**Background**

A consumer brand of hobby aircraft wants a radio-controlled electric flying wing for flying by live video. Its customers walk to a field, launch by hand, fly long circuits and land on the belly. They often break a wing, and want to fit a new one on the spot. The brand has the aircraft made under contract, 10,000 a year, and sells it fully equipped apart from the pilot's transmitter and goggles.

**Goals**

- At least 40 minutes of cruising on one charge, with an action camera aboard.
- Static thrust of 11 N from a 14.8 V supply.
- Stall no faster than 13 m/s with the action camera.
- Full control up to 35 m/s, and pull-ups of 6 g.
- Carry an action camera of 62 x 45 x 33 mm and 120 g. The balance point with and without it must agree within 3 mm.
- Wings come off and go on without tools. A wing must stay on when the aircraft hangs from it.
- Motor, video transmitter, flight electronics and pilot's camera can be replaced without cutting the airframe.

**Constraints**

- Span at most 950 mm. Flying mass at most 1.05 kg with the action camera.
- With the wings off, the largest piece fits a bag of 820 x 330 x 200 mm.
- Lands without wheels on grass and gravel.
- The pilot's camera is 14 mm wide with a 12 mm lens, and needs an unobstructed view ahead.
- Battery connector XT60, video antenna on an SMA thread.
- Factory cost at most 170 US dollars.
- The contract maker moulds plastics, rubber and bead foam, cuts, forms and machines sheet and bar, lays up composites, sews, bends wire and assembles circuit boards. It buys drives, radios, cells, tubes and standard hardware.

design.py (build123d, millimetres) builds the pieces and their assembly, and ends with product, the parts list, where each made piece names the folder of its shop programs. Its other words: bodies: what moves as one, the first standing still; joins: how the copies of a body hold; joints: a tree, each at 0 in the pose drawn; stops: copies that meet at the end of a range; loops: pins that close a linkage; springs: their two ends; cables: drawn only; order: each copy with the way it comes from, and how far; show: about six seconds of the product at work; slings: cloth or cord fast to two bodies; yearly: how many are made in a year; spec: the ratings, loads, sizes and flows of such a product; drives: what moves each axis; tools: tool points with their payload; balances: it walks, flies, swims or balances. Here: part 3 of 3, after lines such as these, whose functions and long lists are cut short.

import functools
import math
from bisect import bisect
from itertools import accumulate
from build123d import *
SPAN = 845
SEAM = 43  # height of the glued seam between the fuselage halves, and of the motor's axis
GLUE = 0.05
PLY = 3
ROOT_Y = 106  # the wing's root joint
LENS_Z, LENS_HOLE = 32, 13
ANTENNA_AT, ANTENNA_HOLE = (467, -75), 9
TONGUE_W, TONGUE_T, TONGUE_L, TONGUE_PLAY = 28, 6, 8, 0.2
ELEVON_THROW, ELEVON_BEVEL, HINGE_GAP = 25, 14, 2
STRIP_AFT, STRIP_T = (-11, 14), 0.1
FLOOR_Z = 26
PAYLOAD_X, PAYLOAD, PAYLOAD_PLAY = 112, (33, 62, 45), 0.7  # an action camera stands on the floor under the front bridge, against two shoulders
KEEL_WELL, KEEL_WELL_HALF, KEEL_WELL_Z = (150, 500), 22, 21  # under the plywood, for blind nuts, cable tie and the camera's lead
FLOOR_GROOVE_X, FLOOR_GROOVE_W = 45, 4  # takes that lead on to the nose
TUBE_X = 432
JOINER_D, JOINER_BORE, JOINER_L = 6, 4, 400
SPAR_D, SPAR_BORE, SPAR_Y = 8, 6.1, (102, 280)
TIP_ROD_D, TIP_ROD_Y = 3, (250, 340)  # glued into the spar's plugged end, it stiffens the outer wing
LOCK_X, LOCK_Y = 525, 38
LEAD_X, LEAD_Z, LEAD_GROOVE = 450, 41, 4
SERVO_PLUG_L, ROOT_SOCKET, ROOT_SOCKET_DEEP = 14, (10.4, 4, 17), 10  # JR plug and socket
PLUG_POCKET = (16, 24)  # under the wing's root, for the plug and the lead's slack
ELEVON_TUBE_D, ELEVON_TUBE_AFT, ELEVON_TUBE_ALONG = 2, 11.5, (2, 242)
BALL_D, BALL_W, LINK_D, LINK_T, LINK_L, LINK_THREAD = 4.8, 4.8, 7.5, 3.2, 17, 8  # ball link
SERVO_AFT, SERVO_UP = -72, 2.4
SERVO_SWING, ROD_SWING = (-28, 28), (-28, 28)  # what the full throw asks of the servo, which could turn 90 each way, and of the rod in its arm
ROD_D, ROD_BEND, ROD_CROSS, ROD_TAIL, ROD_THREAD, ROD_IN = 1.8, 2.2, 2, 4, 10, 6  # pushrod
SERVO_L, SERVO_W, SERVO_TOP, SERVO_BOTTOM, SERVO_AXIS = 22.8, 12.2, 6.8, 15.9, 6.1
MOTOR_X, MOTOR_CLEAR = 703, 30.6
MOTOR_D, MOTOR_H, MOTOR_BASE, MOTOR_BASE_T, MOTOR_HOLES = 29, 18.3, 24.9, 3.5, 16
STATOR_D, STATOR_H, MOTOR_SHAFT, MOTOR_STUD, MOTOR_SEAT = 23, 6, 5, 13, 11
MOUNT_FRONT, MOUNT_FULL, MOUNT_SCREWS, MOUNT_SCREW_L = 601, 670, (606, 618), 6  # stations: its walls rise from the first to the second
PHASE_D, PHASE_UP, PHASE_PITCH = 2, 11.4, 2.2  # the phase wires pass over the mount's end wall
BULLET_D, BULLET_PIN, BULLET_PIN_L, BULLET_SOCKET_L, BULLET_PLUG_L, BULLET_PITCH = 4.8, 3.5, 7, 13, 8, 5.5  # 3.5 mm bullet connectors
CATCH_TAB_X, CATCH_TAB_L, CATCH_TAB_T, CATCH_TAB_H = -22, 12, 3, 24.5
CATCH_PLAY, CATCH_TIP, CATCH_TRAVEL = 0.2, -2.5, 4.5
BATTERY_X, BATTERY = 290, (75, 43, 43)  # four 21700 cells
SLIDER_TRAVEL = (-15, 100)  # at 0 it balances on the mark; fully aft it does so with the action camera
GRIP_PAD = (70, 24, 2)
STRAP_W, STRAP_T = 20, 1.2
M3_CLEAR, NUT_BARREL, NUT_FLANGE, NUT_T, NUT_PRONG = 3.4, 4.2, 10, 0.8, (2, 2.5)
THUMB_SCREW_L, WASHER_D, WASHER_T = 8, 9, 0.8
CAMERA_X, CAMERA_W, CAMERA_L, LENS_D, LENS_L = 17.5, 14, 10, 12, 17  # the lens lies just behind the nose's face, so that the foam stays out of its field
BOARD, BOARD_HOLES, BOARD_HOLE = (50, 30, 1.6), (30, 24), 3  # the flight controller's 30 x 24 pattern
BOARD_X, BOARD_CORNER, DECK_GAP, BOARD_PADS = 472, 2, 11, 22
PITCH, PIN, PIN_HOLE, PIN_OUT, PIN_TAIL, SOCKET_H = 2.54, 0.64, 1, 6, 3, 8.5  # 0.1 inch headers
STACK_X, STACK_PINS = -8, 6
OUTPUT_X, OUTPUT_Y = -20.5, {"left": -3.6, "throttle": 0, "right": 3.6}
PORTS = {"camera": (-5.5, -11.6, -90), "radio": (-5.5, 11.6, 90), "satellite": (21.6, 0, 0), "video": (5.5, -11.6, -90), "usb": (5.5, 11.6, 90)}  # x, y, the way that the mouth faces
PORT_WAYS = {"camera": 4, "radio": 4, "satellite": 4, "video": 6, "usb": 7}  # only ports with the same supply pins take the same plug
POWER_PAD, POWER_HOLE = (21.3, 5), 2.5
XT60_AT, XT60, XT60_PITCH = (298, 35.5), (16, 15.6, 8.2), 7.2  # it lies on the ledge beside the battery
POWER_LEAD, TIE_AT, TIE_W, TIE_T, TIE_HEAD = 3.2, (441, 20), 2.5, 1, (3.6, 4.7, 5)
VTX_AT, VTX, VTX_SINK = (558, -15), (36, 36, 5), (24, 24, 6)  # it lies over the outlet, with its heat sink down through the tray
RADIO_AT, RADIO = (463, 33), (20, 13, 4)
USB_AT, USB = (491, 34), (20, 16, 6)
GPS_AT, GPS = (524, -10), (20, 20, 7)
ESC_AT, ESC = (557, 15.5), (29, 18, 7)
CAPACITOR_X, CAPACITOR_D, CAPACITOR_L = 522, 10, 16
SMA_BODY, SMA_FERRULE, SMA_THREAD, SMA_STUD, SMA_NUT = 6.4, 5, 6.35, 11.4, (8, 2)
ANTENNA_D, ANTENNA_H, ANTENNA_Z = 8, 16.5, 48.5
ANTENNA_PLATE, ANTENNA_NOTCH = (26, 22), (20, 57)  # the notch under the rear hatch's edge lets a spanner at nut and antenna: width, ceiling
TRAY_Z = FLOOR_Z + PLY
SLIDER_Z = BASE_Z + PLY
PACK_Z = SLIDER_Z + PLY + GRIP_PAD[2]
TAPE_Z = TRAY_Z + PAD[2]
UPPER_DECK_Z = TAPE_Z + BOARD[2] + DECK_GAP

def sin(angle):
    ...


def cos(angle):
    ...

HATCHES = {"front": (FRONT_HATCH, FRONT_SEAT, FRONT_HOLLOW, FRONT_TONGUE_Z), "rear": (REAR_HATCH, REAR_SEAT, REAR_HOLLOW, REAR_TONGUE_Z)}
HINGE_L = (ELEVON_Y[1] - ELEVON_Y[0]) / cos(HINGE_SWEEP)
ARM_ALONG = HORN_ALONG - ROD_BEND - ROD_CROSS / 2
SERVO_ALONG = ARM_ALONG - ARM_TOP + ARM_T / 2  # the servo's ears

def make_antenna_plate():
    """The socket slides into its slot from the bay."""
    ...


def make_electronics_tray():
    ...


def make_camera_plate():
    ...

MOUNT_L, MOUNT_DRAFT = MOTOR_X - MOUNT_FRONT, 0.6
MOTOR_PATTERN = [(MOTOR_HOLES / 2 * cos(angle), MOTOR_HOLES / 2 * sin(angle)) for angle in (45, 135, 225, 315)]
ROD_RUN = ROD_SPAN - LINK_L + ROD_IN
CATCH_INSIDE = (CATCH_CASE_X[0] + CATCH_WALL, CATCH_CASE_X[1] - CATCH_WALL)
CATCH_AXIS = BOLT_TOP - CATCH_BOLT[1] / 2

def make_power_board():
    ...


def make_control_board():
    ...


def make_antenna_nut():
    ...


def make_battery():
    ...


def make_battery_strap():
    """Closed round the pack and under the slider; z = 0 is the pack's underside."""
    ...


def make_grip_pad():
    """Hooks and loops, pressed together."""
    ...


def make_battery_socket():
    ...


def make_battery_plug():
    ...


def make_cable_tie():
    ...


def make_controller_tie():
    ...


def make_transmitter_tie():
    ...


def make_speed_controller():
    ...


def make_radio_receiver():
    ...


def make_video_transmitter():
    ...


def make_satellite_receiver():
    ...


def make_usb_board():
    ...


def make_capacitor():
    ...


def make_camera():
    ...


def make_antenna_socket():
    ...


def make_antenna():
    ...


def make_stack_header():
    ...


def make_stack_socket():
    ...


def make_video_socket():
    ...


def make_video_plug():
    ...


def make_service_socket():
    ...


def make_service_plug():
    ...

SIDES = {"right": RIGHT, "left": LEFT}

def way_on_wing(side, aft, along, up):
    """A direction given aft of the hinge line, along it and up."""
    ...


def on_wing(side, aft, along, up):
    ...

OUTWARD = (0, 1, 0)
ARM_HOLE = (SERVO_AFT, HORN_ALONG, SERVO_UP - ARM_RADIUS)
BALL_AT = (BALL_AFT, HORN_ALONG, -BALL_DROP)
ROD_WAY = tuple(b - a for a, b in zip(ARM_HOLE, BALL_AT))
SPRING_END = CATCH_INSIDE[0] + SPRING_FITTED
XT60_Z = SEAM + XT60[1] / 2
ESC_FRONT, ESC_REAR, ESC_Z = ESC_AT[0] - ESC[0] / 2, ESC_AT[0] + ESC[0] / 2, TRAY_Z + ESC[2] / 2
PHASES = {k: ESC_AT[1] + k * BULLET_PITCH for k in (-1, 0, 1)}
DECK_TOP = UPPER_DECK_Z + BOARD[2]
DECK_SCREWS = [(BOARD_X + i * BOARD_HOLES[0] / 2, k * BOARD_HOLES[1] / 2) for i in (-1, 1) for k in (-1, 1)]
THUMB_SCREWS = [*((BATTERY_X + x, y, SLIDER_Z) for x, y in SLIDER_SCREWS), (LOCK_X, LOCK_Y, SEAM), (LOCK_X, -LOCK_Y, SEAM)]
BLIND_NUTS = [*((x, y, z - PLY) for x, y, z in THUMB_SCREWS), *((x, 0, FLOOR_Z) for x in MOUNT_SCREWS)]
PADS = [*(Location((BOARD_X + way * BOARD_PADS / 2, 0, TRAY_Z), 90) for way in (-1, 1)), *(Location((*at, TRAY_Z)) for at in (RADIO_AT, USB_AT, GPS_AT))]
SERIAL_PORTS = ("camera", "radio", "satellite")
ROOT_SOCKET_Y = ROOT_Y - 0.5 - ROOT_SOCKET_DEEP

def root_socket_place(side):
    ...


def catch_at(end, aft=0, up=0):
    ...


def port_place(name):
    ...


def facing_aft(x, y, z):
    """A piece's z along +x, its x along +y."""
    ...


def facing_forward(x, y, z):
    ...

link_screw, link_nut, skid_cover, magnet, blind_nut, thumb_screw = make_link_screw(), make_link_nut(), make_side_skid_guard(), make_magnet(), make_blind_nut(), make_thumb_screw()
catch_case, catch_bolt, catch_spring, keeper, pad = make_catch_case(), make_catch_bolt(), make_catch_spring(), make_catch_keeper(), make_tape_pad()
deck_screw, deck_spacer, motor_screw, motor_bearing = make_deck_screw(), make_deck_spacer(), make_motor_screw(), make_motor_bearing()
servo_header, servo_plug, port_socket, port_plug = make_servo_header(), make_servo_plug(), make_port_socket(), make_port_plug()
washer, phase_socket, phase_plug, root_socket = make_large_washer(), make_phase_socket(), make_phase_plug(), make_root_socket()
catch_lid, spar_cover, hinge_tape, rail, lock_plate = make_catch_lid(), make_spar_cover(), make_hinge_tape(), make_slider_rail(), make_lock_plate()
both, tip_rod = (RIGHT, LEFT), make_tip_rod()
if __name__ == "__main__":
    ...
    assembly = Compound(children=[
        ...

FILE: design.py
        Location((BATTERY_X, 0, SLIDER_Z + PLY)) * make_grip_pad(),  # Grip pad-1
        Location((BATTERY_X, 0, PACK_Z)) * make_battery(),  # Battery-1
        Location((BATTERY_X, 0, PACK_Z)) * make_battery_strap(),  # Battery strap-1
        *[Location((LOCK_X, 0, SEAM - PLY), (0, 0, turn)) * lock_plate for turn in (0, 180)],  # Lock plate
        *[Location(at) * blind_nut for at in BLIND_NUTS],  # Blind nut
        *[Location((x, y, z + PLY)) * washer for x, y, z in THUMB_SCREWS],  # Large washer
        *[Location((x, y, z + PLY + WASHER_T)) * thumb_screw for x, y, z in THUMB_SCREWS],  # Thumb screw
        Location((0, 0, FLOOR_Z)) * make_electronics_tray(),  # Electronics tray-1
        *[place * pad for place in PADS],  # Tape pad
        Location((BOARD_X, 0, TAPE_Z)) * make_power_board(),  # Power board-1
        Location((BOARD_X, 0, UPPER_DECK_Z)) * make_control_board(),  # Control board-1
        Location((BOARD_X + STACK_X, 0, UPPER_DECK_Z), (180, 0, 0)) * make_stack_header(),  # Stack header-1
        Location((BOARD_X + STACK_X, 0, TAPE_Z + BOARD[2])) * make_stack_socket(),  # Stack socket-1
        *[Location((*at, TAPE_Z + BOARD[2])) * deck_spacer for at in DECK_SCREWS],  # Deck spacer
        *[Location((*at, DECK_TOP)) * deck_screw for at in DECK_SCREWS],  # Deck screw
        *[Location((*at, TAPE_Z), (180, 0, 0)) * deck_screw for at in DECK_SCREWS],  # Deck screw
        *[Location((BOARD_X + OUTPUT_X, y, DECK_TOP)) * servo_header for y in OUTPUT_Y.values()],  # Servo header
        *[Location((BOARD_X + OUTPUT_X, y, DECK_TOP + PITCH)) * servo_plug for y in OUTPUT_Y.values()],  # Servo plug
        *[root_socket_place(side) * servo_plug for side in both],  # Servo plug
        *[root_socket_place(side) * root_socket for side in both],  # Root socket
        *[port_place(name) * port_socket for name in SERIAL_PORTS],  # Port socket
        *[port_place(name) * port_plug for name in SERIAL_PORTS],  # Port plug
        port_place("video") * make_video_socket(),  # Video socket-1
        port_place("video") * make_video_plug(),  # Video plug-1
        port_place("usb") * make_service_socket(),  # Service socket-1
        port_place("usb") * make_service_plug(),  # Service plug-1
        Location((*XT60_AT, XT60_Z), (90, 0, 0)) * make_battery_socket(),  # Battery socket-1
        Location((*XT60_AT, XT60_Z), (90, 0, 0)) * make_battery_plug(),  # Battery plug-1
        Location((*TIE_AT, TRAY_Z)) * make_cable_tie(),  # Cable tie-1
        Location((*ESC_AT, TRAY_Z)) * make_speed_controller(),  # Speed controller-1
        Location((*ESC_AT, TRAY_Z), 90) * make_controller_tie(),  # Controller tie-1
        *[facing_aft(ESC_REAR, y, ESC_Z) * phase_socket for y in PHASES.values()],  # Phase socket
        *[facing_aft(ESC_REAR + BULLET_SOCKET_L, y, ESC_Z) * phase_plug for y in PHASES.values()],  # Phase plug
        facing_aft(CAPACITOR_X, ESC_AT[1], TRAY_Z + CAPACITOR_D / 2) * make_capacitor(),  # Capacitor-1
        Location((*VTX_AT, TRAY_Z)) * make_video_transmitter(),  # Video transmitter-1
        Location((*VTX_AT, TRAY_Z)) * make_transmitter_tie(),  # Transmitter tie-1
        Location((*RADIO_AT, TAPE_Z)) * make_radio_receiver(),  # Radio receiver-1
        Location((*USB_AT, TAPE_Z)) * make_usb_board(),  # USB board-1
        Location((*GPS_AT, TAPE_Z)) * make_satellite_receiver(),  # Satellite receiver-1
        facing_forward(CAMERA_X, 0, LENS_Z) * make_camera_plate(),  # Camera plate-1
        facing_forward(CAMERA_X, 0, LENS_Z) * make_camera(),  # Camera-1
        Location((*ANTENNA_AT, SEAM)) * make_antenna_socket(),  # Antenna socket-1
        Location((*ANTENNA_AT, SEAM)) * make_antenna_plate(),  # Antenna plate-1
        Location((*ANTENNA_AT, SEAM + PLY)) * make_antenna_nut(),  # Antenna nut-1
        Location((*ANTENNA_AT, ANTENNA_Z)) * make_antenna(),  # Antenna-1
    ])


# ---------------------------------------------------------------- product

BLACK_FOAM, WHITE_FOAM = "#2a2a2b plastic", "#f2f2f0 plastic"
MOTOR = "brushless outrunner motor 2306, 1700 KV, 4S, 35 A, shaft M5"
SERVO = "digital hobby servo micro 9 g, 5 V, 0.18 N m"
BALL_LINK = "ball link M2, nylon with a brass ball"


def made(name, material, finish, **more):
    return {name: {"folder": name.lower().replace(" ", "_"), "material": material, "finish": finish, **more}}


def bought(name, what, material, finish, grams, **more):
    return {name: {"bought": what, "material": material, "finish": finish, "grams": grams, **more}}


def thread(male, d, pitch, start, end):
    return {"male": male, "d": d, "pitch": pitch, "from": list(start), "to": list(end)}


def copies(name, *numbers):
    return [f"{name}-{k}" for k in numbers]


def put(names, way=None, travel=60, **more):
    names = [names] if isinstance(names, str) else names
    return {"put": names, **({"from": list(way), "travel": travel} if way else {}), **more}


ABOVE, BELOW, AHEAD, BEHIND = (0, 0, 1), (0, 0, -1), (-1, 0, 0), (1, 0, 0)
NUMBER = {"right": 1, "left": 2, "front": 1, "rear": 2}

PIECES = {
    **{k: v for name in ("Lower fuselage", "Upper fuselage", "Nose cover", "Right fin", "Left fin", "Right wing", "Left wing", "Right elevon", "Left elevon")
       for k, v in made(name, "foam", BLACK_FOAM).items()},
    **made("Front hatch", "foam", WHITE_FOAM),
    **made("Rear hatch", "foam", WHITE_FOAM),
    **made("Spar cover", "foam", BLACK_FOAM),
    **{k: v for name in ("Right edge guard", "Left edge guard", "Front skid guard", "Side skid guard") for k, v in made(name, "PVC", "#3c3c3e plastic").items()},
    **{k: v for name in ("Wing tab", "Lock plate", "Antenna plate", "Battery base", "Slider rail", "Battery slider", "Pack stop", "Electronics tray")
       for k, v in made(name, "plywood", "plywood").items()},
    **made("Motor mount", "PA6-GF30", "black plastic"),
    **made("Camera plate", "phenolic laminate", "black plastic"),
    **made("Hinge strip", "PET", BLACK_FOAM, flexible=True),
    **made("Tape pad", "foam", "grey plastic"),  # polyethylene foam with adhesive on both faces
    **made("Control horn", "PA6", "black plastic"),
    **made("Propeller", "PA6-GF30", "#101010 plastic"),
    **{k: v for name in ("Catch case", "Catch lid", "Catch keeper") for k, v in made(name, "ABS", "black plastic").items()},
    **made("Catch bolt", "acetal (POM)", "#4a4a4c plastic"),
    **made("Catch spring", "spring steel", "steel"),
    **made("Pushrod", "stainless spring steel 301", "stainless steel", threads=[thread(True, 2, 0.4, (ROD_RUN, 0, 0), (ROD_RUN - ROD_THREAD, 0, 0))]),
    **made("Power board", "FR4", "black plastic"),
    **made("Control board", "FR4", "black plastic"),
    **bought("Motor base", MOTOR, "aluminium 7075", "black anodised", 3.4, threads=[thread(False, 3, 0.5, (*at, 0), (*at, MOTOR_BASE_T)) for at in MOTOR_PATTERN]),
    **bought("Motor stator", MOTOR, "copper on silicon steel", "copper", 13),
    **bought("Motor bearing", MOTOR, "bearing steel", "steel", 1),
    **bought("Motor bell", MOTOR, "aluminium and steel", "black anodised", 14.5, threads=[thread(True, MOTOR_SHAFT, 0.8, (0, 0, MOTOR_H), (0, 0, MOTOR_H + MOTOR_STUD))]),
    **bought("Servo case", SERVO, "PA6-GF30", "black plastic", 8),
    **bought("Servo output", SERVO, "brass", "brass", 0.7),
    **bought("Servo arm", SERVO, "acetal (POM)", "white plastic", 0.3),
    **bought("Link socket", BALL_LINK, "PA6", "black plastic", 0.3, threads=[thread(False, 2, 0.4, (-LINK_L, 0, 0), (LINK_THREAD - LINK_L, 0, 0))]),
    **bought("Link ball", BALL_LINK, "brass", "brass", 0.4),
    **bought("Joining tube", f"pultruded carbon tube {JOINER_D} x {JOINER_BORE} x {JOINER_L}", "carbon fibre", "black plastic", 9.5),
    **bought("Wing spar", f"telescoping carbon tube {SPAR_D} x {SPAR_BORE} x {SPAR_Y[1] - SPAR_Y[0]}, outer end plugged and bored {TIP_ROD_D + 2 * GLUE} x {SPAR_Y[1] - TIP_ROD_Y[0]}", "carbon fibre", "black plastic", 6),
    **bought("Tip rod", f"pultruded carbon rod {TIP_ROD_D} x {TIP_ROD_Y[1] - TIP_ROD_Y[0]}", "carbon fibre", "black plastic", 1),
    **bought("Elevon tube", f"pultruded carbon tube {ELEVON_TUBE_D} x 1", "carbon fibre", "black plastic", 0.9),
    **bought("Blind nut", "tee nut M3 x 3.5, four prongs, steel", "mild steel", "zinc steel", 0.6, threads=[thread(False, 3, 0.5, (0, 0, -NUT_T), (0, 0, PLY - 0.3))]),
    **bought("Thumb screw", f"knurled thumb screw M3 x {THUMB_SCREW_L}, with collar, head 12 x 7.5, with nylon locking patch", "aluminium 6061", "black anodised", 1.3,
             threads=[thread(True, 3, 0.5, (0, 0, 0), (0, 0, -THUMB_SCREW_L))]),
    **bought("Large washer", "large or penny washer ISO7093 M3, 9 x 0.8, zinc steel", "mild steel", "zinc steel", 0.35),
    "Link screw": {"bought": "ISO7045 M2x12"},
    "Link nut": {"bought": "ISO10511 M2"},
    "Deck screw": {"bought": "ISO7045 M2.5x6"},
    "Motor screw": {"bought": f"ISO4762 M3x{MOUNT_SCREW_L}"},
    "Propeller nut": {"bought": "ISO7040 M5", "finish": "blackened steel"},
    "Magnet": {"bought": "MAGNET 6x3"},
    **bought("Deck spacer", f"hexagon standoff M2.5 x {DECK_GAP}, female-female, 5 across flats, brass", "brass", "brass", 1.6,
             threads=[thread(False, 2.5, 0.45, (0, 0, end), (0, 0, DECK_GAP / 2)) for end in (0, DECK_GAP)]),
    **bought("Hinge tape", "polyester hinge tape 0.1 x 11, self-adhesive, cut to length", "PET", BLACK_FOAM, 0.4, flexible=True),
    # Nothing in the pack can cut off the flight controls: its discharge leads come straight from the cells. The balance lead, used only for charging, is left out
    **bought("Battery", "lithium-ion battery pack 4S1P 21700, 14.8 V, 4200 mAh, 45 A, with charge protection board and thermistor on its balance lead", "cells in shrink sleeve", "#1f4fa0 plastic", 300),
    **bought("Grip pad", f"self-adhesive hook-and-loop pad {GRIP_PAD[0]} x {GRIP_PAD[1]}, both halves", "fabric", "black plastic", 1),
    **bought("Battery strap", f"hook-and-loop battery strap {STRAP_W} x 250", "fabric", "#b3261e plastic", 3),
    **bought("Battery socket", "XT60 connector, male, 60 A", "PA6", "yellow plastic", 3.5),
    **bought("Battery plug", "XT60 connector, female, 60 A", "PA6", "yellow plastic", 3.5),
    **bought("Speed controller", "brushless speed controller 2-4S, 30 A, 35 A peak, with motor brake", "FR4 in shrink sleeve", "black plastic", 9),
    **bought("Phase socket", "bullet connector 3.5 mm, female, gold plated, 50 A, in shrink sleeve", "brass", "black plastic", 0.8),
    **bought("Phase plug", "bullet connector 3.5 mm, male, gold plated, 50 A, in shrink sleeve", "brass", "black plastic", 0.8),
    **bought("Cable tie", "cable tie 2.5 x 100, nylon, 80 N", "PA6", "black plastic", 0.2, flexible=True),
    **bought("Controller tie", "cable tie 2.5 x 100, nylon, 80 N", "PA6", "black plastic", 0.2, flexible=True),
    **bought("Transmitter tie", "cable tie 2.5 x 160, nylon, 80 N", "PA6", "black plastic", 0.3, flexible=True),
    **bought("Capacitor", "electrolytic capacitor 470 uF 35 V, low ESR", "aluminium", "#26306b plastic", 2),
    **bought("Video transmitter", "video transmitter 5.8 GHz, 200 to 1500 mW, 9 V 1.1 A, 36 x 36, with heat sink and thermal cut-back", "aluminium", "#a02020 paint", 18),
    **bought("Radio receiver", "radio receiver 2.4 GHz, serial, 5 V 0.1 A, ceramic antenna", "FR4 in shrink sleeve", "#2f6f3f plastic", 1.5),
    **bought("Satellite receiver", "satellite receiver module, 5 V 0.05 A, with patch antenna", "ceramic on FR4", "#c9a878 plastic", 8),
    **bought("USB board", "USB-C port module with buzzer and boot button, 5 V", "FR4", "black plastic", 2.5),
    **bought("Camera", "nano FPV camera 14 mm, 5 V 0.12 A, 2.1 mm lens", "ABS and glass", "black plastic", 4),
    **bought("Antenna socket", "SMA bulkhead socket, right angle, long stud, on a U.FL lead", "brass", "brass", 3, threads=[thread(True, SMA_THREAD, 0.706, (0, 0, 0), (0, 0, SMA_STUD))]),
    **bought("Antenna nut", "SMA bulkhead nut 1/4-36, 8 across flats", "brass", "brass", 0.4, threads=[thread(False, SMA_THREAD, 0.706, (0, 0, 0), (0, 0, SMA_NUT[1]))]),
    **bought("Antenna", "stub antenna 5.8 GHz, SMA", "TPE on brass", "black plastic", 3, threads=[thread(False, SMA_THREAD, 0.706, (0, 0, 0), (0, 0, SEAM + SMA_STUD - ANTENNA_Z))]),
    **bought("Stack header", "board stacking pin header 1x6, 2.54 mm pitch", "brass in PBT", "black plastic", 0.4),
    **bought("Stack socket", "board stacking pin socket 1x6, 2.54 mm pitch, 8.5 mm high", "bronze in PBT", "black plastic", 0.3),
    **bought("Root socket", "servo extension socket JR, 3 pins, shrouded and keyed, 3 A", "PA6", "black plastic", 0.6),
    **bought("Servo header", "servo pin strip, 3 pins at 2.54 mm, gold plated, 3 A", "brass in PBT", "black plastic", 0.2),
    **bought("Servo plug", "servo plug JR, 3 pins, 3 A", "PA6", "black plastic", 0.4),
    **{k: v for kind, port in (("Port", "camera"), ("Video", "video"), ("Service", "usb")) for part, what in (("socket", "board socket, side entry"), ("plug", "plug, 1 A a pin"))
       for k, v in bought(f"{kind} {part}", f"JST SH {what}, {PORT_WAYS[port]} pins", "PA6", "white plastic", 0.1).items()},
}

# Hatches, nose cover and wings come off by hand, but count as airframe because they stay put in flight
BODIES = {"airframe": ["Lower fuselage-1"], "propeller": ["Motor bell-1", "Propeller-1", "Propeller nut-1"],
          "battery": ["Battery slider-1", "Pack stop-1", "Grip pad-1", "Battery-1", "Battery strap-1"]}
JOINTS = [
    {"name": "propeller", "type": "hinge", "on": "airframe", "moves": "propeller", "at": [MOTOR_X + MOTOR_H / 2, 0, SEAM], "axis": [-1, 0, 0]},
    {"name": "battery slider", "type": "slide", "on": "airframe", "moves": "battery", "at": [BATTERY_X, 0, SLIDER_Z], "axis": [1, 0, 0],
     "range": list(SLIDER_TRAVEL), "holds_by": ["Large washer-1", "Battery slider-1"]},
]
STOPS = [{"joint": "battery slider", "at": at, "between": ["Battery slider-1", "Thumb screw-1"]} for at in SLIDER_TRAVEL]
DRIVES = [{"joint": "propeller", "by": ["Motor stator-1", "Motor bell-1"], "rated": 0.17, "peak": 0.2, "speed": 150000}]  # at 30 A, at 35 A, and unloaded
LOOPS, SPRINGS = [], []
TAPED = ["Power board-1", "Power board-1", "Radio receiver-1", "USB board-1", "Satellite receiver-1"]
PORT_SOCKETS = [*copies("Port socket", 1, 2, 3), "Video socket-1", "Service socket-1"]
PORT_PLUGS = [name.replace("socket", "plug") for name in PORT_SOCKETS]
JOINS = [
    # Glue on foam is a contact adhesive for expanded polypropylene, which keys between the beads.
    *[[name, "Lower fuselage-1", "glue"] for name in ("Upper fuselage-1", "Front skid guard-1", "Side skid guard-1", "Side skid guard-2", "Magnet-1", "Magnet-2", "Battery base-1",
                                                      "Electronics tray-1", "Lock plate-1", "Lock plate-2", "Antenna plate-1", "Root socket-1", "Root socket-2")],
    *[[name, "Upper fuselage-1", "glue"] for name in ("Right fin-1", "Left fin-1", "Catch keeper-1", "Catch keeper-2")],
    *[[name, "Nose cover-1", "glue"] for name in copies("Magnet", 3, 4)],
    ["Magnet-3", "Magnet-1", "magnet"], ["Magnet-4", "Magnet-2", "magnet"],
    ["Camera-1", "Camera plate-1", "glue"],
    # Their prongs keep the nuts from turning; a drop of glue keeps them in while the screws are out
    *[[f"Blind nut-{k}", wood, "glue"] for k, wood in enumerate(("Battery base-1", "Battery base-1", "Lock plate-1", "Lock plate-2", "Electronics tray-1", "Electronics tray-1"), 1)],
    *[[name, "Battery base-1", "glue"] for name in copies("Slider rail", 1, 2)],
    ["Pack stop-1", "Battery slider-1", "glue"],
    ["Grip pad-1", "Battery slider-1", "glue"], ["Grip pad-1", "Battery-1", "glue"],  # one half is stuck to each, and they peel apart
    ["Capacitor-1", "Electronics tray-1", "glue"],
    *[[name, "Electronics tray-1", "tie"] for name in ("Cable tie-1", "Controller tie-1", "Transmitter tie-1")],
    ["Controller tie-1", "Speed controller-1", "tie"], ["Transmitter tie-1", "Video transmitter-1", "tie"],
    ["Battery socket-1", "Lower fuselage-1", "rests"],  # it lies loose on the ledge, and is lifted out to unplug
    ["Battery strap-1", "Battery-1", "tie"], ["Battery strap-1", "Battery slider-1", "tie"],  # drawn tight and closed by hook and loop
    *[[f"Tape pad-{k}", name, "glue"] for k, module in enumerate(TAPED, 1) for name in (module, "Electronics tray-1")],  # the tape's own adhesive, which peels off for a change
    # Thread locker of medium strength, which the tool undoes
    *[[f"Motor screw-{k}", "Motor base-1" if k < 5 else f"Blind nut-{k}", "glue"] for k in range(1, 7)],
    *[[f"Deck screw-{k + lower}", f"Deck spacer-{k}", "glue"] for k in range(1, 5) for lower in (0, 4)],
    ["Stack socket-1", "Power board-1", "solder"],
    *[[name, "Control board-1", "solder"] for name in ("Stack header-1", *copies("Servo header", 1, 2, 3), *PORT_SOCKETS)],
    *[[name, "Speed controller-1", "solder"] for name in copies("Phase socket", 1, 2, 3)],
    # Plugs are held by their sprung contacts and pull off by hand
    ["Battery plug-1", "Battery socket-1", "press"], ["Stack header-1", "Stack socket-1", "press"],
    *[[f"Phase plug-{k}", f"Phase socket-{k}", "press"] for k in (1, 2, 3)],
    *[[f"Servo plug-{k}", name, "press"] for k, name in enumerate((*copies("Servo header", 1, 2, 3), *copies("Root socket", 1, 2)), 1)],
    *[[plug, socket, "press"] for plug, socket in zip(PORT_PLUGS, PORT_SOCKETS)],
]
WING_STEPS, HATCH_STEPS = [], []

for hand, side in SIDES.items():
    k, wing, elevon = NUMBER[hand], f"{hand.title()} wing-1", f"{hand.title()} elevon-1"
    outward = list(way_on_wing(side, *OUTWARD))
    inward, axis = [-v for v in outward], [side * v for v in outward]  # a positive angle lowers the trailing edge
    toward_servo = list(-way_on_wing(side, *ROD_WAY).normalized())
    BODIES |= {f"{hand} elevon": [elevon, f"Elevon tube-{k}", f"Control horn-{k}", f"Link ball-{k}", f"Link screw-{k}", f"Link nut-{k}"],
               f"{hand} servo": [f"Servo output-{k}", f"Servo arm-{k}"], f"{hand} pushrod": [f"Pushrod-{k}", f"Link socket-{k}"]}
    JOINTS += [
        {"name": f"{hand} elevon", "type": "hinge", "on": "airframe", "moves": f"{hand} elevon", "at": list(on_wing(side, 0, HINGE_L / 2, -STRIP_T / 2)), "axis": axis,
         "range": [-ELEVON_THROW, ELEVON_THROW], "flexes": f"Hinge strip-{k}"},
        {"name": f"{hand} servo", "type": "hinge", "on": "airframe", "moves": f"{hand} servo", "at": list(on_wing(side, SERVO_AFT, SERVO_ALONG + SERVO_TOP, SERVO_UP)), "axis": axis,
         "range": list(SERVO_SWING)},
        {"name": f"{hand} pushrod", "type": "hinge", "on": f"{hand} servo", "moves": f"{hand} pushrod", "at": list(on_wing(side, SERVO_AFT, ARM_ALONG, ARM_HOLE[2])), "axis": axis,
         "range": list(ROD_SWING)},
    ]
    LOOPS.append({"between": [f"{hand} pushrod", f"{hand} elevon"], "at": list(on_wing(side, *BALL_AT)), "axis": axis, "type": "ball"})
    DRIVES.append({"joint": f"{hand} elevon", "by": [f"Servo case-{k}", f"Servo output-{k}"], "rated": 0.06, "peak": 0.18, "speed": 550})  # the levers gear it 1.08 to 1 at neutral
    films = [f"Hinge strip-{k}", f"Hinge tape-{k}"]
    JOINS.append([f"Tip rod-{k}", f"Wing spar-{k}", "glue"])
    JOINS += [[name, wing, "glue"] for name in (f"Wing spar-{k}", f"Tip rod-{k}", f"Spar cover-{k}", f"Wing tab-{k}", f"{hand.title()} edge guard-1", f"Servo case-{k}", *films)]
    JOINS += [[name, elevon, "glue"] for name in (f"Elevon tube-{k}", f"Control horn-{k}", *films)]
    WING_STEPS += [
        {"group": f"{hand} elevon", "steps": [put(elevon), put(f"Elevon tube-{k}", BELOW, 20)]},
        {"group": f"{hand} linkage", "steps": [put(f"Pushrod-{k}"), put(f"Servo arm-{k}", along=f"Pushrod-{k}"), put([f"Servo case-{k}", f"Servo output-{k}"], inward, 15),
                                               put([f"Link socket-{k}", f"Link ball-{k}"], [-v for v in toward_servo], 20)]},
        {"group": f"{hand} spar", "steps": [put(f"Wing spar-{k}"), put(f"Tip rod-{k}", (0, side, 0), 40)]},
        {"group": f"{hand} wing", "steps": [
            put(wing), put(f"@{hand} spar", BELOW, 30), put(f"Spar cover-{k}", BELOW, 20),
            put(f"Wing tab-{k}", (0, -side, 0), 40), put(f"{hand.title()} edge guard-1", AHEAD, 30),
            put(f"@{hand} elevon", BEHIND, 60), put(f"Hinge strip-{k}", path=[list(way_on_wing(side, -2, 0, -0.5)), [0, 0, -30]]),
            put(f"Hinge tape-{k}", ABOVE, 20), put(f"Control horn-{k}", BELOW, 20),
            put(f"@{hand} linkage", BELOW, 40), put(f"Link screw-{k}", outward, 20), put(f"Link nut-{k}", inward, 10)]},
        put(f"@{hand} wing", (0, side, 0), 120),
        put(f"Servo plug-{3 + k}", path=[[0, side * (ROOT_SOCKET_DEEP + 1.5), 0], [0, 0, -30]]),
    ]

for end in HATCHES:
    k, lid = NUMBER[end], f"{end.title()} hatch-1"
    BODIES[f"{end} catch"] = [f"Catch bolt-{k}"]
    JOINTS.append({"name": f"{end} catch", "type": "slide", "on": "airframe", "moves": f"{end} catch", "at": list(catch_at(end, CATCH_TAB_X, CATCH_AXIS)), "axis": [-1, 0, 0], "range": [0, CATCH_TRAVEL]})
    STOPS += [{"joint": f"{end} catch", "at": at, "between": [f"Catch bolt-{k}", f"Catch case-{k}"]} for at in (0, CATCH_TRAVEL)]
    SPRINGS.append({"copy": f"Catch spring-{k}", "from": ["airframe", list(catch_at(end, CATCH_INSIDE[0], CATCH_AXIS))], "to": [f"{end} catch", list(catch_at(end, SPRING_END, CATCH_AXIS))]})
    JOINS += [[f"Catch case-{k}", f"Catch lid-{k}", "glue"], [f"Catch lid-{k}", lid, "glue"]]  # the solvent that welds case and lid leaves the acetal bolt free
    half, _, _, tongue_z = HATCHES[end]
    HATCH_STEPS += [
        {"group": f"{end} bolt", "steps": [put(f"Catch bolt-{k}"), put(f"Catch spring-{k}", AHEAD, 20)]},
        # The spring's end is set against the case's closed end first; pressing the bolt in loads it
        {"group": f"{end} catch", "steps": [put(f"Catch case-{k}"), put(f"@{end} bolt", ABOVE, 20), put(f"Catch lid-{k}", ABOVE, 40)]},
        {"group": f"{end} hatch", "steps": [put(lid), put(f"@{end} catch", BELOW, 60)]},
        put(f"@{end} hatch", path=[[TONGUE_L + 4, 0, 2], [0, 0, 80]], turn={"at": [half[0][0], 0, tongue_z + TONGUE_T], "axis": [0, -1, 0], "angle": 14}),
    ]

ORDER = [
    # The glued airframe
    put("Lower fuselage-1"),
    put(["Front skid guard-1", *copies("Side skid guard", 1, 2)], BELOW, 30),
    put(copies("Magnet", 1, 2), ABOVE, 20),
    {"group": "slider", "steps": [put("Battery slider-1"), put(["Pack stop-1", "Grip pad-1"], ABOVE, 20)]},
    {"group": "battery mount", "steps": [put("Battery base-1"), put(copies("Blind nut", 1, 2), BELOW, 15), put("@slider", ABOVE, 20), put(copies("Slider rail", 1, 2), ABOVE, 30)]},
    put("@battery mount", ABOVE),
    {"group": "tray", "steps": [put("Electronics tray-1"), put(copies("Blind nut", 5, 6), BELOW, 15)]},
    put("@tray", ABOVE),
    *[step for k in (1, 2) for step in ({"group": f"lock plate {k}", "steps": [put(f"Lock plate-{k}"), put(f"Blind nut-{k + 2}", BELOW, 15)]}, put(f"@lock plate {k}", ABOVE, 30))],
    put(["Antenna plate-1", *copies("Root socket", 1, 2)], ABOVE, 30),
    {"group": "upper half", "steps": [put("Upper fuselage-1"), put(copies("Catch keeper", 1, 2), BELOW, 60)]},
    put("@upper half", ABOVE, 80),
    put(["Right fin-1", "Left fin-1"], ABOVE, 60),
    # All that follows goes in from outside or through the hatches, and comes out the same way
    {"group": "motor", "steps": [put("Motor mount-1"), put(["Motor base-1", "Motor stator-1", "Motor bearing-1", "Motor bearing-2", "Motor bell-1"], BEHIND, 30),
                                 put(copies("Motor screw", 1, 2, 3, 4), AHEAD, MOUNT_L + 10)]},
    put("@motor", BEHIND, MOUNT_L + 15),
    put(copies("Motor screw", 5, 6), ABOVE, 60),
    put(copies("Tape pad", *range(1, len(TAPED) + 1)), ABOVE, 70),
    # Power board, capacitor, speed controller and XT60 are soldered together on the bench, and go in as one harness
    {"group": "power deck", "steps": [put("Power board-1"), put(["Stack socket-1", *copies("Deck spacer", 1, 2, 3, 4)], ABOVE, 15), put(copies("Deck screw", 5, 6, 7, 8), BELOW, 15)]},
    {"group": "speed controller", "steps": [put("Speed controller-1"), put(copies("Phase socket", 1, 2, 3), BEHIND, 15)]},
    put(["@power deck", "@speed controller", "Capacitor-1", "Battery socket-1"], ABOVE, 70),
    {"group": "control deck", "steps": [put("Control board-1"), put([*copies("Servo header", 1, 2, 3), *PORT_SOCKETS], ABOVE, 15), put("Stack header-1", BELOW, 15)]},
    put("@control deck", ABOVE, 60),
    put(copies("Deck screw", 1, 2, 3, 4), ABOVE, 60),
    put(copies("Phase plug", 1, 2, 3), path=[[BULLET_PIN_L + 0.5, 0, 0], [0, 0, 60]]),
    put(["Video transmitter-1", "Radio receiver-1", "USB board-1", "Satellite receiver-1"], ABOVE, 70),
    put(["Cable tie-1", "Controller tie-1", "Transmitter tie-1"], in_place="threaded"),
    {"group": "antenna socket", "steps": [put("Antenna socket-1"), put("Antenna nut-1", ABOVE, 15)]},
    put("@antenna socket", path=[[0, ANTENNA_PLATE[1], 0], [0, 0, 60]]),
    put("Antenna-1", ABOVE, 30),
    {"group": "camera", "steps": [put("Camera-1"), put("Camera plate-1", AHEAD, 25)]},
    put("@camera", ABOVE, 40),
    *[put(plug, path=[[5 * cos(facing), 5 * sin(facing), 0], [0, 0, 60]]) for plug, (_, _, facing) in zip(PORT_PLUGS, PORTS.values())],
    put("Joining tube-1", (0, -1, 0), JOINER_L),
    *WING_STEPS,
    put(copies("Large washer", 3, 4), ABOVE, 50),
    put(copies("Thumb screw", 3, 4), ABOVE, 50),
    put(copies("Servo plug", 1, 2, 3), ABOVE, 50),
    put(copies("Large washer", 1, 2), ABOVE, 80),
    put(copies("Thumb screw", 1, 2), ABOVE, 80),
    put("Battery-1", ABOVE, 90),
    put("Battery strap-1", in_place="threaded"),  # it is laced through the slider on the bench, and closed here
    put("Battery plug-1", path=[[-9, 0, 0], [0, 0, 80]]),
    {"group": "nose", "steps": [put("Nose cover-1"), put(copies("Magnet", 3, 4), BELOW, 15)]},
    put("@nose", ABOVE, 60),
    *HATCH_STEPS,
    put("Propeller-1", BEHIND, 30),
    put("Propeller nut-1", BEHIND, 20),
]


def lead(d, colour, *points):
    """A cable on the airframe through points; at each it heads from the one before toward the one after, or as a fourth entry says."""
    ways = [p[3] if len(p) > 3 else Vector(points[min(k + 1, len(points) - 1)][:3]) - Vector(points[max(k - 1, 0)][:3]) for k, p in enumerate(points)]
    return {"d": d, "finish": f"{colour} rubber", "through": [[p[4] if len(p) > 4 else "airframe", list(p[:3]), list(Vector(way).normalized())] for p, way in zip(points, ways)]}


def from_port(name):
    x, y, facing = PORTS[name]
    return (BOARD_X + x + 4.5 * cos(facing), y + 4.5 * sin(facing), DECK_TOP + 1.5, (cos(facing), sin(facing), 0))


def to_output(name, pin):
    return (BOARD_X + OUTPUT_X + pin * PITCH, OUTPUT_Y[name], DECK_TOP + PITCH + 14, BELOW)


SERVO_CORES = {-1: "brown", 0: "red", 1: "orange"}  # by pin: ground, 5 V, signal


def servo_core(hand, pin):
    """From the servo to its plug, with a bight of slack in the pocket."""
    side = SIDES[hand]
    inboard, x = (0, -side, 0), LEAD_X + pin * 1.1
    start = on_wing(side, SERVO_AFT - SERVO_AXIS, SERVO_ALONG - SERVO_BOTTOM + 3 - pin * 1.1, SERVO_UP - 0.5)
    return lead(1, SERVO_CORES[pin], (*start, way_on_wing(side, -1, 0, 0)), (x, side * 163, LEAD_Z, inboard), (x, side * (ROOT_Y + PLUG_POCKET[1]), LEAD_Z, inboard),
                (x + 4, side * (ROOT_Y + PLUG_POCKET[1] / 2 + 2), LEAD_Z, inboard), (LEAD_X + pin * PITCH, side * (ROOT_SOCKET_Y + SERVO_PLUG_L), LEAD_Z, inboard))


def extension_core(hand, pin):
    """From the socket in the fuselage at the wing's root to the flight controller, where it stays plugged in."""
    side = SIDES[hand]
    inboard, x = (0, -side, 0), LEAD_X + pin * 1.1
    return lead(1, SERVO_CORES[pin], (LEAD_X + pin * PITCH, side * (ROOT_SOCKET_Y + ROOT_SOCKET_DEEP - ROOT_SOCKET[2]), LEAD_Z, inboard), (x, side * 52, LEAD_Z, inboard),
                (x, side * 30, 57), (x + 1, side * 11, 71, inboard), to_output(hand, pin))


PAD_Z = TAPE_Z + BOARD[2] + 1.6
POLES = ((1, "red"), (-1, "black"))


def battery_lead(side, colour):
    z = XT60_Z - side * XT60_PITCH / 2
    turn = BATTERY_X - 62
    return lead(POWER_LEAD, colour, (BATTERY_X - BATTERY[0] / 2, 4, z, AHEAD, "battery"), (turn, 4, z, AHEAD), (turn - 15.5, 20, z, (0, 1, 0)), (turn, XT60_AT[1], z, BEHIND),
                (XT60_AT[0] - 8, XT60_AT[1], z, BEHIND))


def supply_lead(side, colour):
    """From the XT60 along the ledge, under the joining tube and through the cable tie to the power board."""
    apart, z = side * POWER_LEAD / 2, TRAY_Z + POWER_LEAD / 2
    return lead(POWER_LEAD, colour, (XT60_AT[0] + XT60[0] + 3, XT60_AT[1], XT60_Z - side * XT60_PITCH / 2, BEHIND), (378, 36.5 + apart, 47.5 - apart, (1, 0, -0.3)), (426, 37 + apart, z + 1, (1, 0, -0.1)),
                (TIE_AT[0] + apart, TIE_AT[1], z, (0, -1, 0)), (BOARD_X - POWER_PAD[0], side * POWER_PAD[1], PAD_Z + 0.6, (1, -0.2, -0.1)))

# Rails. Battery, 14.8 V, 35 A peak: XT60, 14 AWG pair, the power board's shunts, 14 AWG pair, speed controller with its capacitor, bullet plugs, three 18 AWG phases, motor.
# 5 V, 3 A, from the power board: both servos (0.7 A each at stall) by outputs 3 and 4, extension leads and the sockets in the wing roots; camera, radio and satellite receiver by their port leads.
# 4.7 V, 0.35 A, through one diode from the 5 V rail or another from the USB module: the 3.3 V regulator, and the buzzer (0.05 A) by its port lead, which a transistor on the control board switches.
# 9 V, 2 A, from the power board: video transmitter (1.1 A) by its port lead, on two pins each way; a coaxial lead feeds the antenna. 3.3 V, 0.3 A, on the control board: processor and sensors.
# Output 1 carries the throttle to the speed controller. The servos read their own potentiometers, and the motor needs no sensor. A radio switch disarms the motor; pulling the XT60 cuts everything.
# Each port lead is a bundle of up to seven cores, drawn as one
CABLES = [
    *[battery_lead(side, colour) for side, colour in POLES],
    *[supply_lead(side, colour) for side, colour in POLES],
    *[lead(POWER_LEAD, colour, (BOARD_X + POWER_PAD[0], side * POWER_PAD[1], PAD_Z, BEHIND), (CAPACITOR_X, ESC_AT[1] + side * 7.5, ESC_Z, BEHIND),
           (ESC_FRONT, ESC_AT[1] + side * 6.5, ESC_Z, BEHIND)) for side, colour in POLES],
    *[lead(0.8, colour, (CAPACITOR_X + CAPACITOR_L, ESC_AT[1] + side * 2.5, TRAY_Z + CAPACITOR_D / 2, BEHIND), (ESC_FRONT, ESC_AT[1] + side * 2.5, TRAY_Z + CAPACITOR_D / 2, BEHIND)) for side, colour in POLES],
    *[lead(PHASE_D, colour, (ESC_REAR + BULLET_SOCKET_L + BULLET_PLUG_L, PHASES[k], ESC_Z, BEHIND), (604, PHASES[k] - 3 - k, 40.5, (1, -0.5, 0.4)), (626, 5 + k * PHASE_PITCH, 44, BEHIND),
           (645, 4 + k * PHASE_PITCH, 44, BEHIND), *((x, k * PHASE_PITCH, SEAM + PHASE_UP, BEHIND) for x in (MOTOR_X - 15, MOTOR_X + MOTOR_BASE_T + 0.4)))
      for k, colour in ((-1, "black"), (0, "yellow"), (1, "red"))],
    *[lead(1, colour, (ESC_FRONT + 3, ESC_AT[1] + 0.6 * pin, TRAY_Z + ESC[2], ABOVE), (535, ESC_AT[1] + 0.6 * pin, 50, (-1, 0, 0.3)), (492, 8 + 0.6 * pin, 64, (-1, 0, 0.2)), (461, 0.6 * pin, 72 - pin, AHEAD),
           to_output("throttle", pin)) for pin, colour in ((-1, "black"), (1, "white"))],
    *[servo_core(hand, pin) for hand in SIDES for pin in SERVO_CORES],  # spots of glue keep them in the wings' grooves
    *[extension_core(hand, pin) for hand in SIDES for pin in SERVO_CORES],
    lead(1.6, "yellow", from_port("camera"), (464, -24, 38, (-0.3, 0.1, -1)), (458, -19.5, 27, (-0.8, 0.4, -1)), (440, -10, KEEL_WELL_Z + 1.5, (-1, 0.5, 0)),
         *((x, 0, KEEL_WELL_Z + 1, AHEAD) for x in (410, FLOOR_GROOVE_X + 18)), (CAMERA_X + CAMERA_L, 0, LENS_Z, AHEAD)),
    lead(1.6, "red", from_port("video"), (488, -25, 44, (1, 0, -0.3)), (512, -23.5, 34, (1, 0, -0.2)), (VTX_AT[0] - VTX[0] / 2, -23.5, TRAY_Z + VTX[2] / 2, BEHIND)),
    lead(1.2, "black", (VTX_AT[0] - VTX[0] / 2, -28, TRAY_Z + VTX[2] / 2, AHEAD), (500, -28, 32, AHEAD), (455, -28, 33, AHEAD), (448.5, -34.5, 34, (0, -1, 0.1)), (455, -41, 36, (1, 0, 0.2)),
         (ANTENNA_AT[0], -49, 39.5, (0, -1, 0)), (ANTENNA_AT[0], ANTENNA_AT[1] + SMA_FERRULE, SEAM - SMA_BODY / 2, (0, -1, 0))),
    lead(1.6, "green", from_port("radio"), (RADIO_AT[0] + 4, RADIO_AT[1] - 3, TAPE_Z + RADIO[2], (0, 0.4, -1))),
    lead(1.6, "grey", from_port("usb"), (USB_AT[0] - 8.5, USB_AT[1] - 5, TAPE_Z + 1.2, BELOW)),
    lead(1.6, "blue", from_port("satellite"), (GPS_AT[0] - GPS[0] / 2, GPS_AT[1], TAPE_Z + 1.5, BEHIND)),
]

product = {
    "name": "FPV flying wing",
    "yearly": 10000,
    "pieces": PIECES,
    "bodies": BODIES,
    "joins": JOINS,
    "joints": JOINTS,
    "stops": STOPS,
    "loops": LOOPS,
    "springs": SPRINGS,
    "slings": [[f"Hinge tape-{NUMBER[hand]}", "airframe", f"{hand} elevon"] for hand in SIDES],  # fast to wing and elevon, it folds with the hinge
    "drives": DRIVES,
    "tools": [{"on": "Lower fuselage-1", "at": [PAYLOAD_X + PAYLOAD[0] / 2, 0, FLOOR_Z + PAYLOAD[2] / 2], "payload_kg": 0.12}],
    "balances": True,  # it flies
    "cables": CABLES,
    "order": ORDER,
    "show": [
        {"move": {"propeller": 720}, "seconds": 1, "steady": True},
        {"move": {"propeller": 2160, "left elevon": -ELEVON_THROW, "right elevon": -ELEVON_THROW}, "seconds": 1, "steady": True},  # climb
        {"move": {"propeller": 3600, "left elevon": ELEVON_THROW, "right elevon": ELEVON_THROW}, "seconds": 1, "steady": True},  # dive
        {"move": {"propeller": 5040, "left elevon": -ELEVON_THROW, "right elevon": ELEVON_THROW}, "seconds": 1, "steady": True},  # roll left
        {"move": {"propeller": 6480, "left elevon": ELEVON_THROW, "right elevon": -ELEVON_THROW}, "seconds": 1, "steady": True},  # roll right
        {"move": {"propeller": 7200, "left elevon": 0, "right elevon": 0}, "seconds": 1, "steady": True},
    ],
    "spec": {
        "grams": 835,
        "size": [None, SPAN, None],
        "volts": 14.8,
        "loads": [
            *[{"on": f"{hand.title()} wing-1", "newtons": 28, "way": list(ABOVE), "at": [TUBE_X, side * 240, SEAM]} for hand, side in SIDES.items()],  # lift at 6 g, with the payload
            {"on": "Motor bell-1", "newtons": 11, "way": list(AHEAD), "at": [MOTOR_X + MOTOR_H, 0, SEAM]},  # thrust
            *[{"joint": f"{hand} elevon", "newton_metres": 0.05} for hand in SIDES],  # full throw at 35 m/s
        ],
    },
}
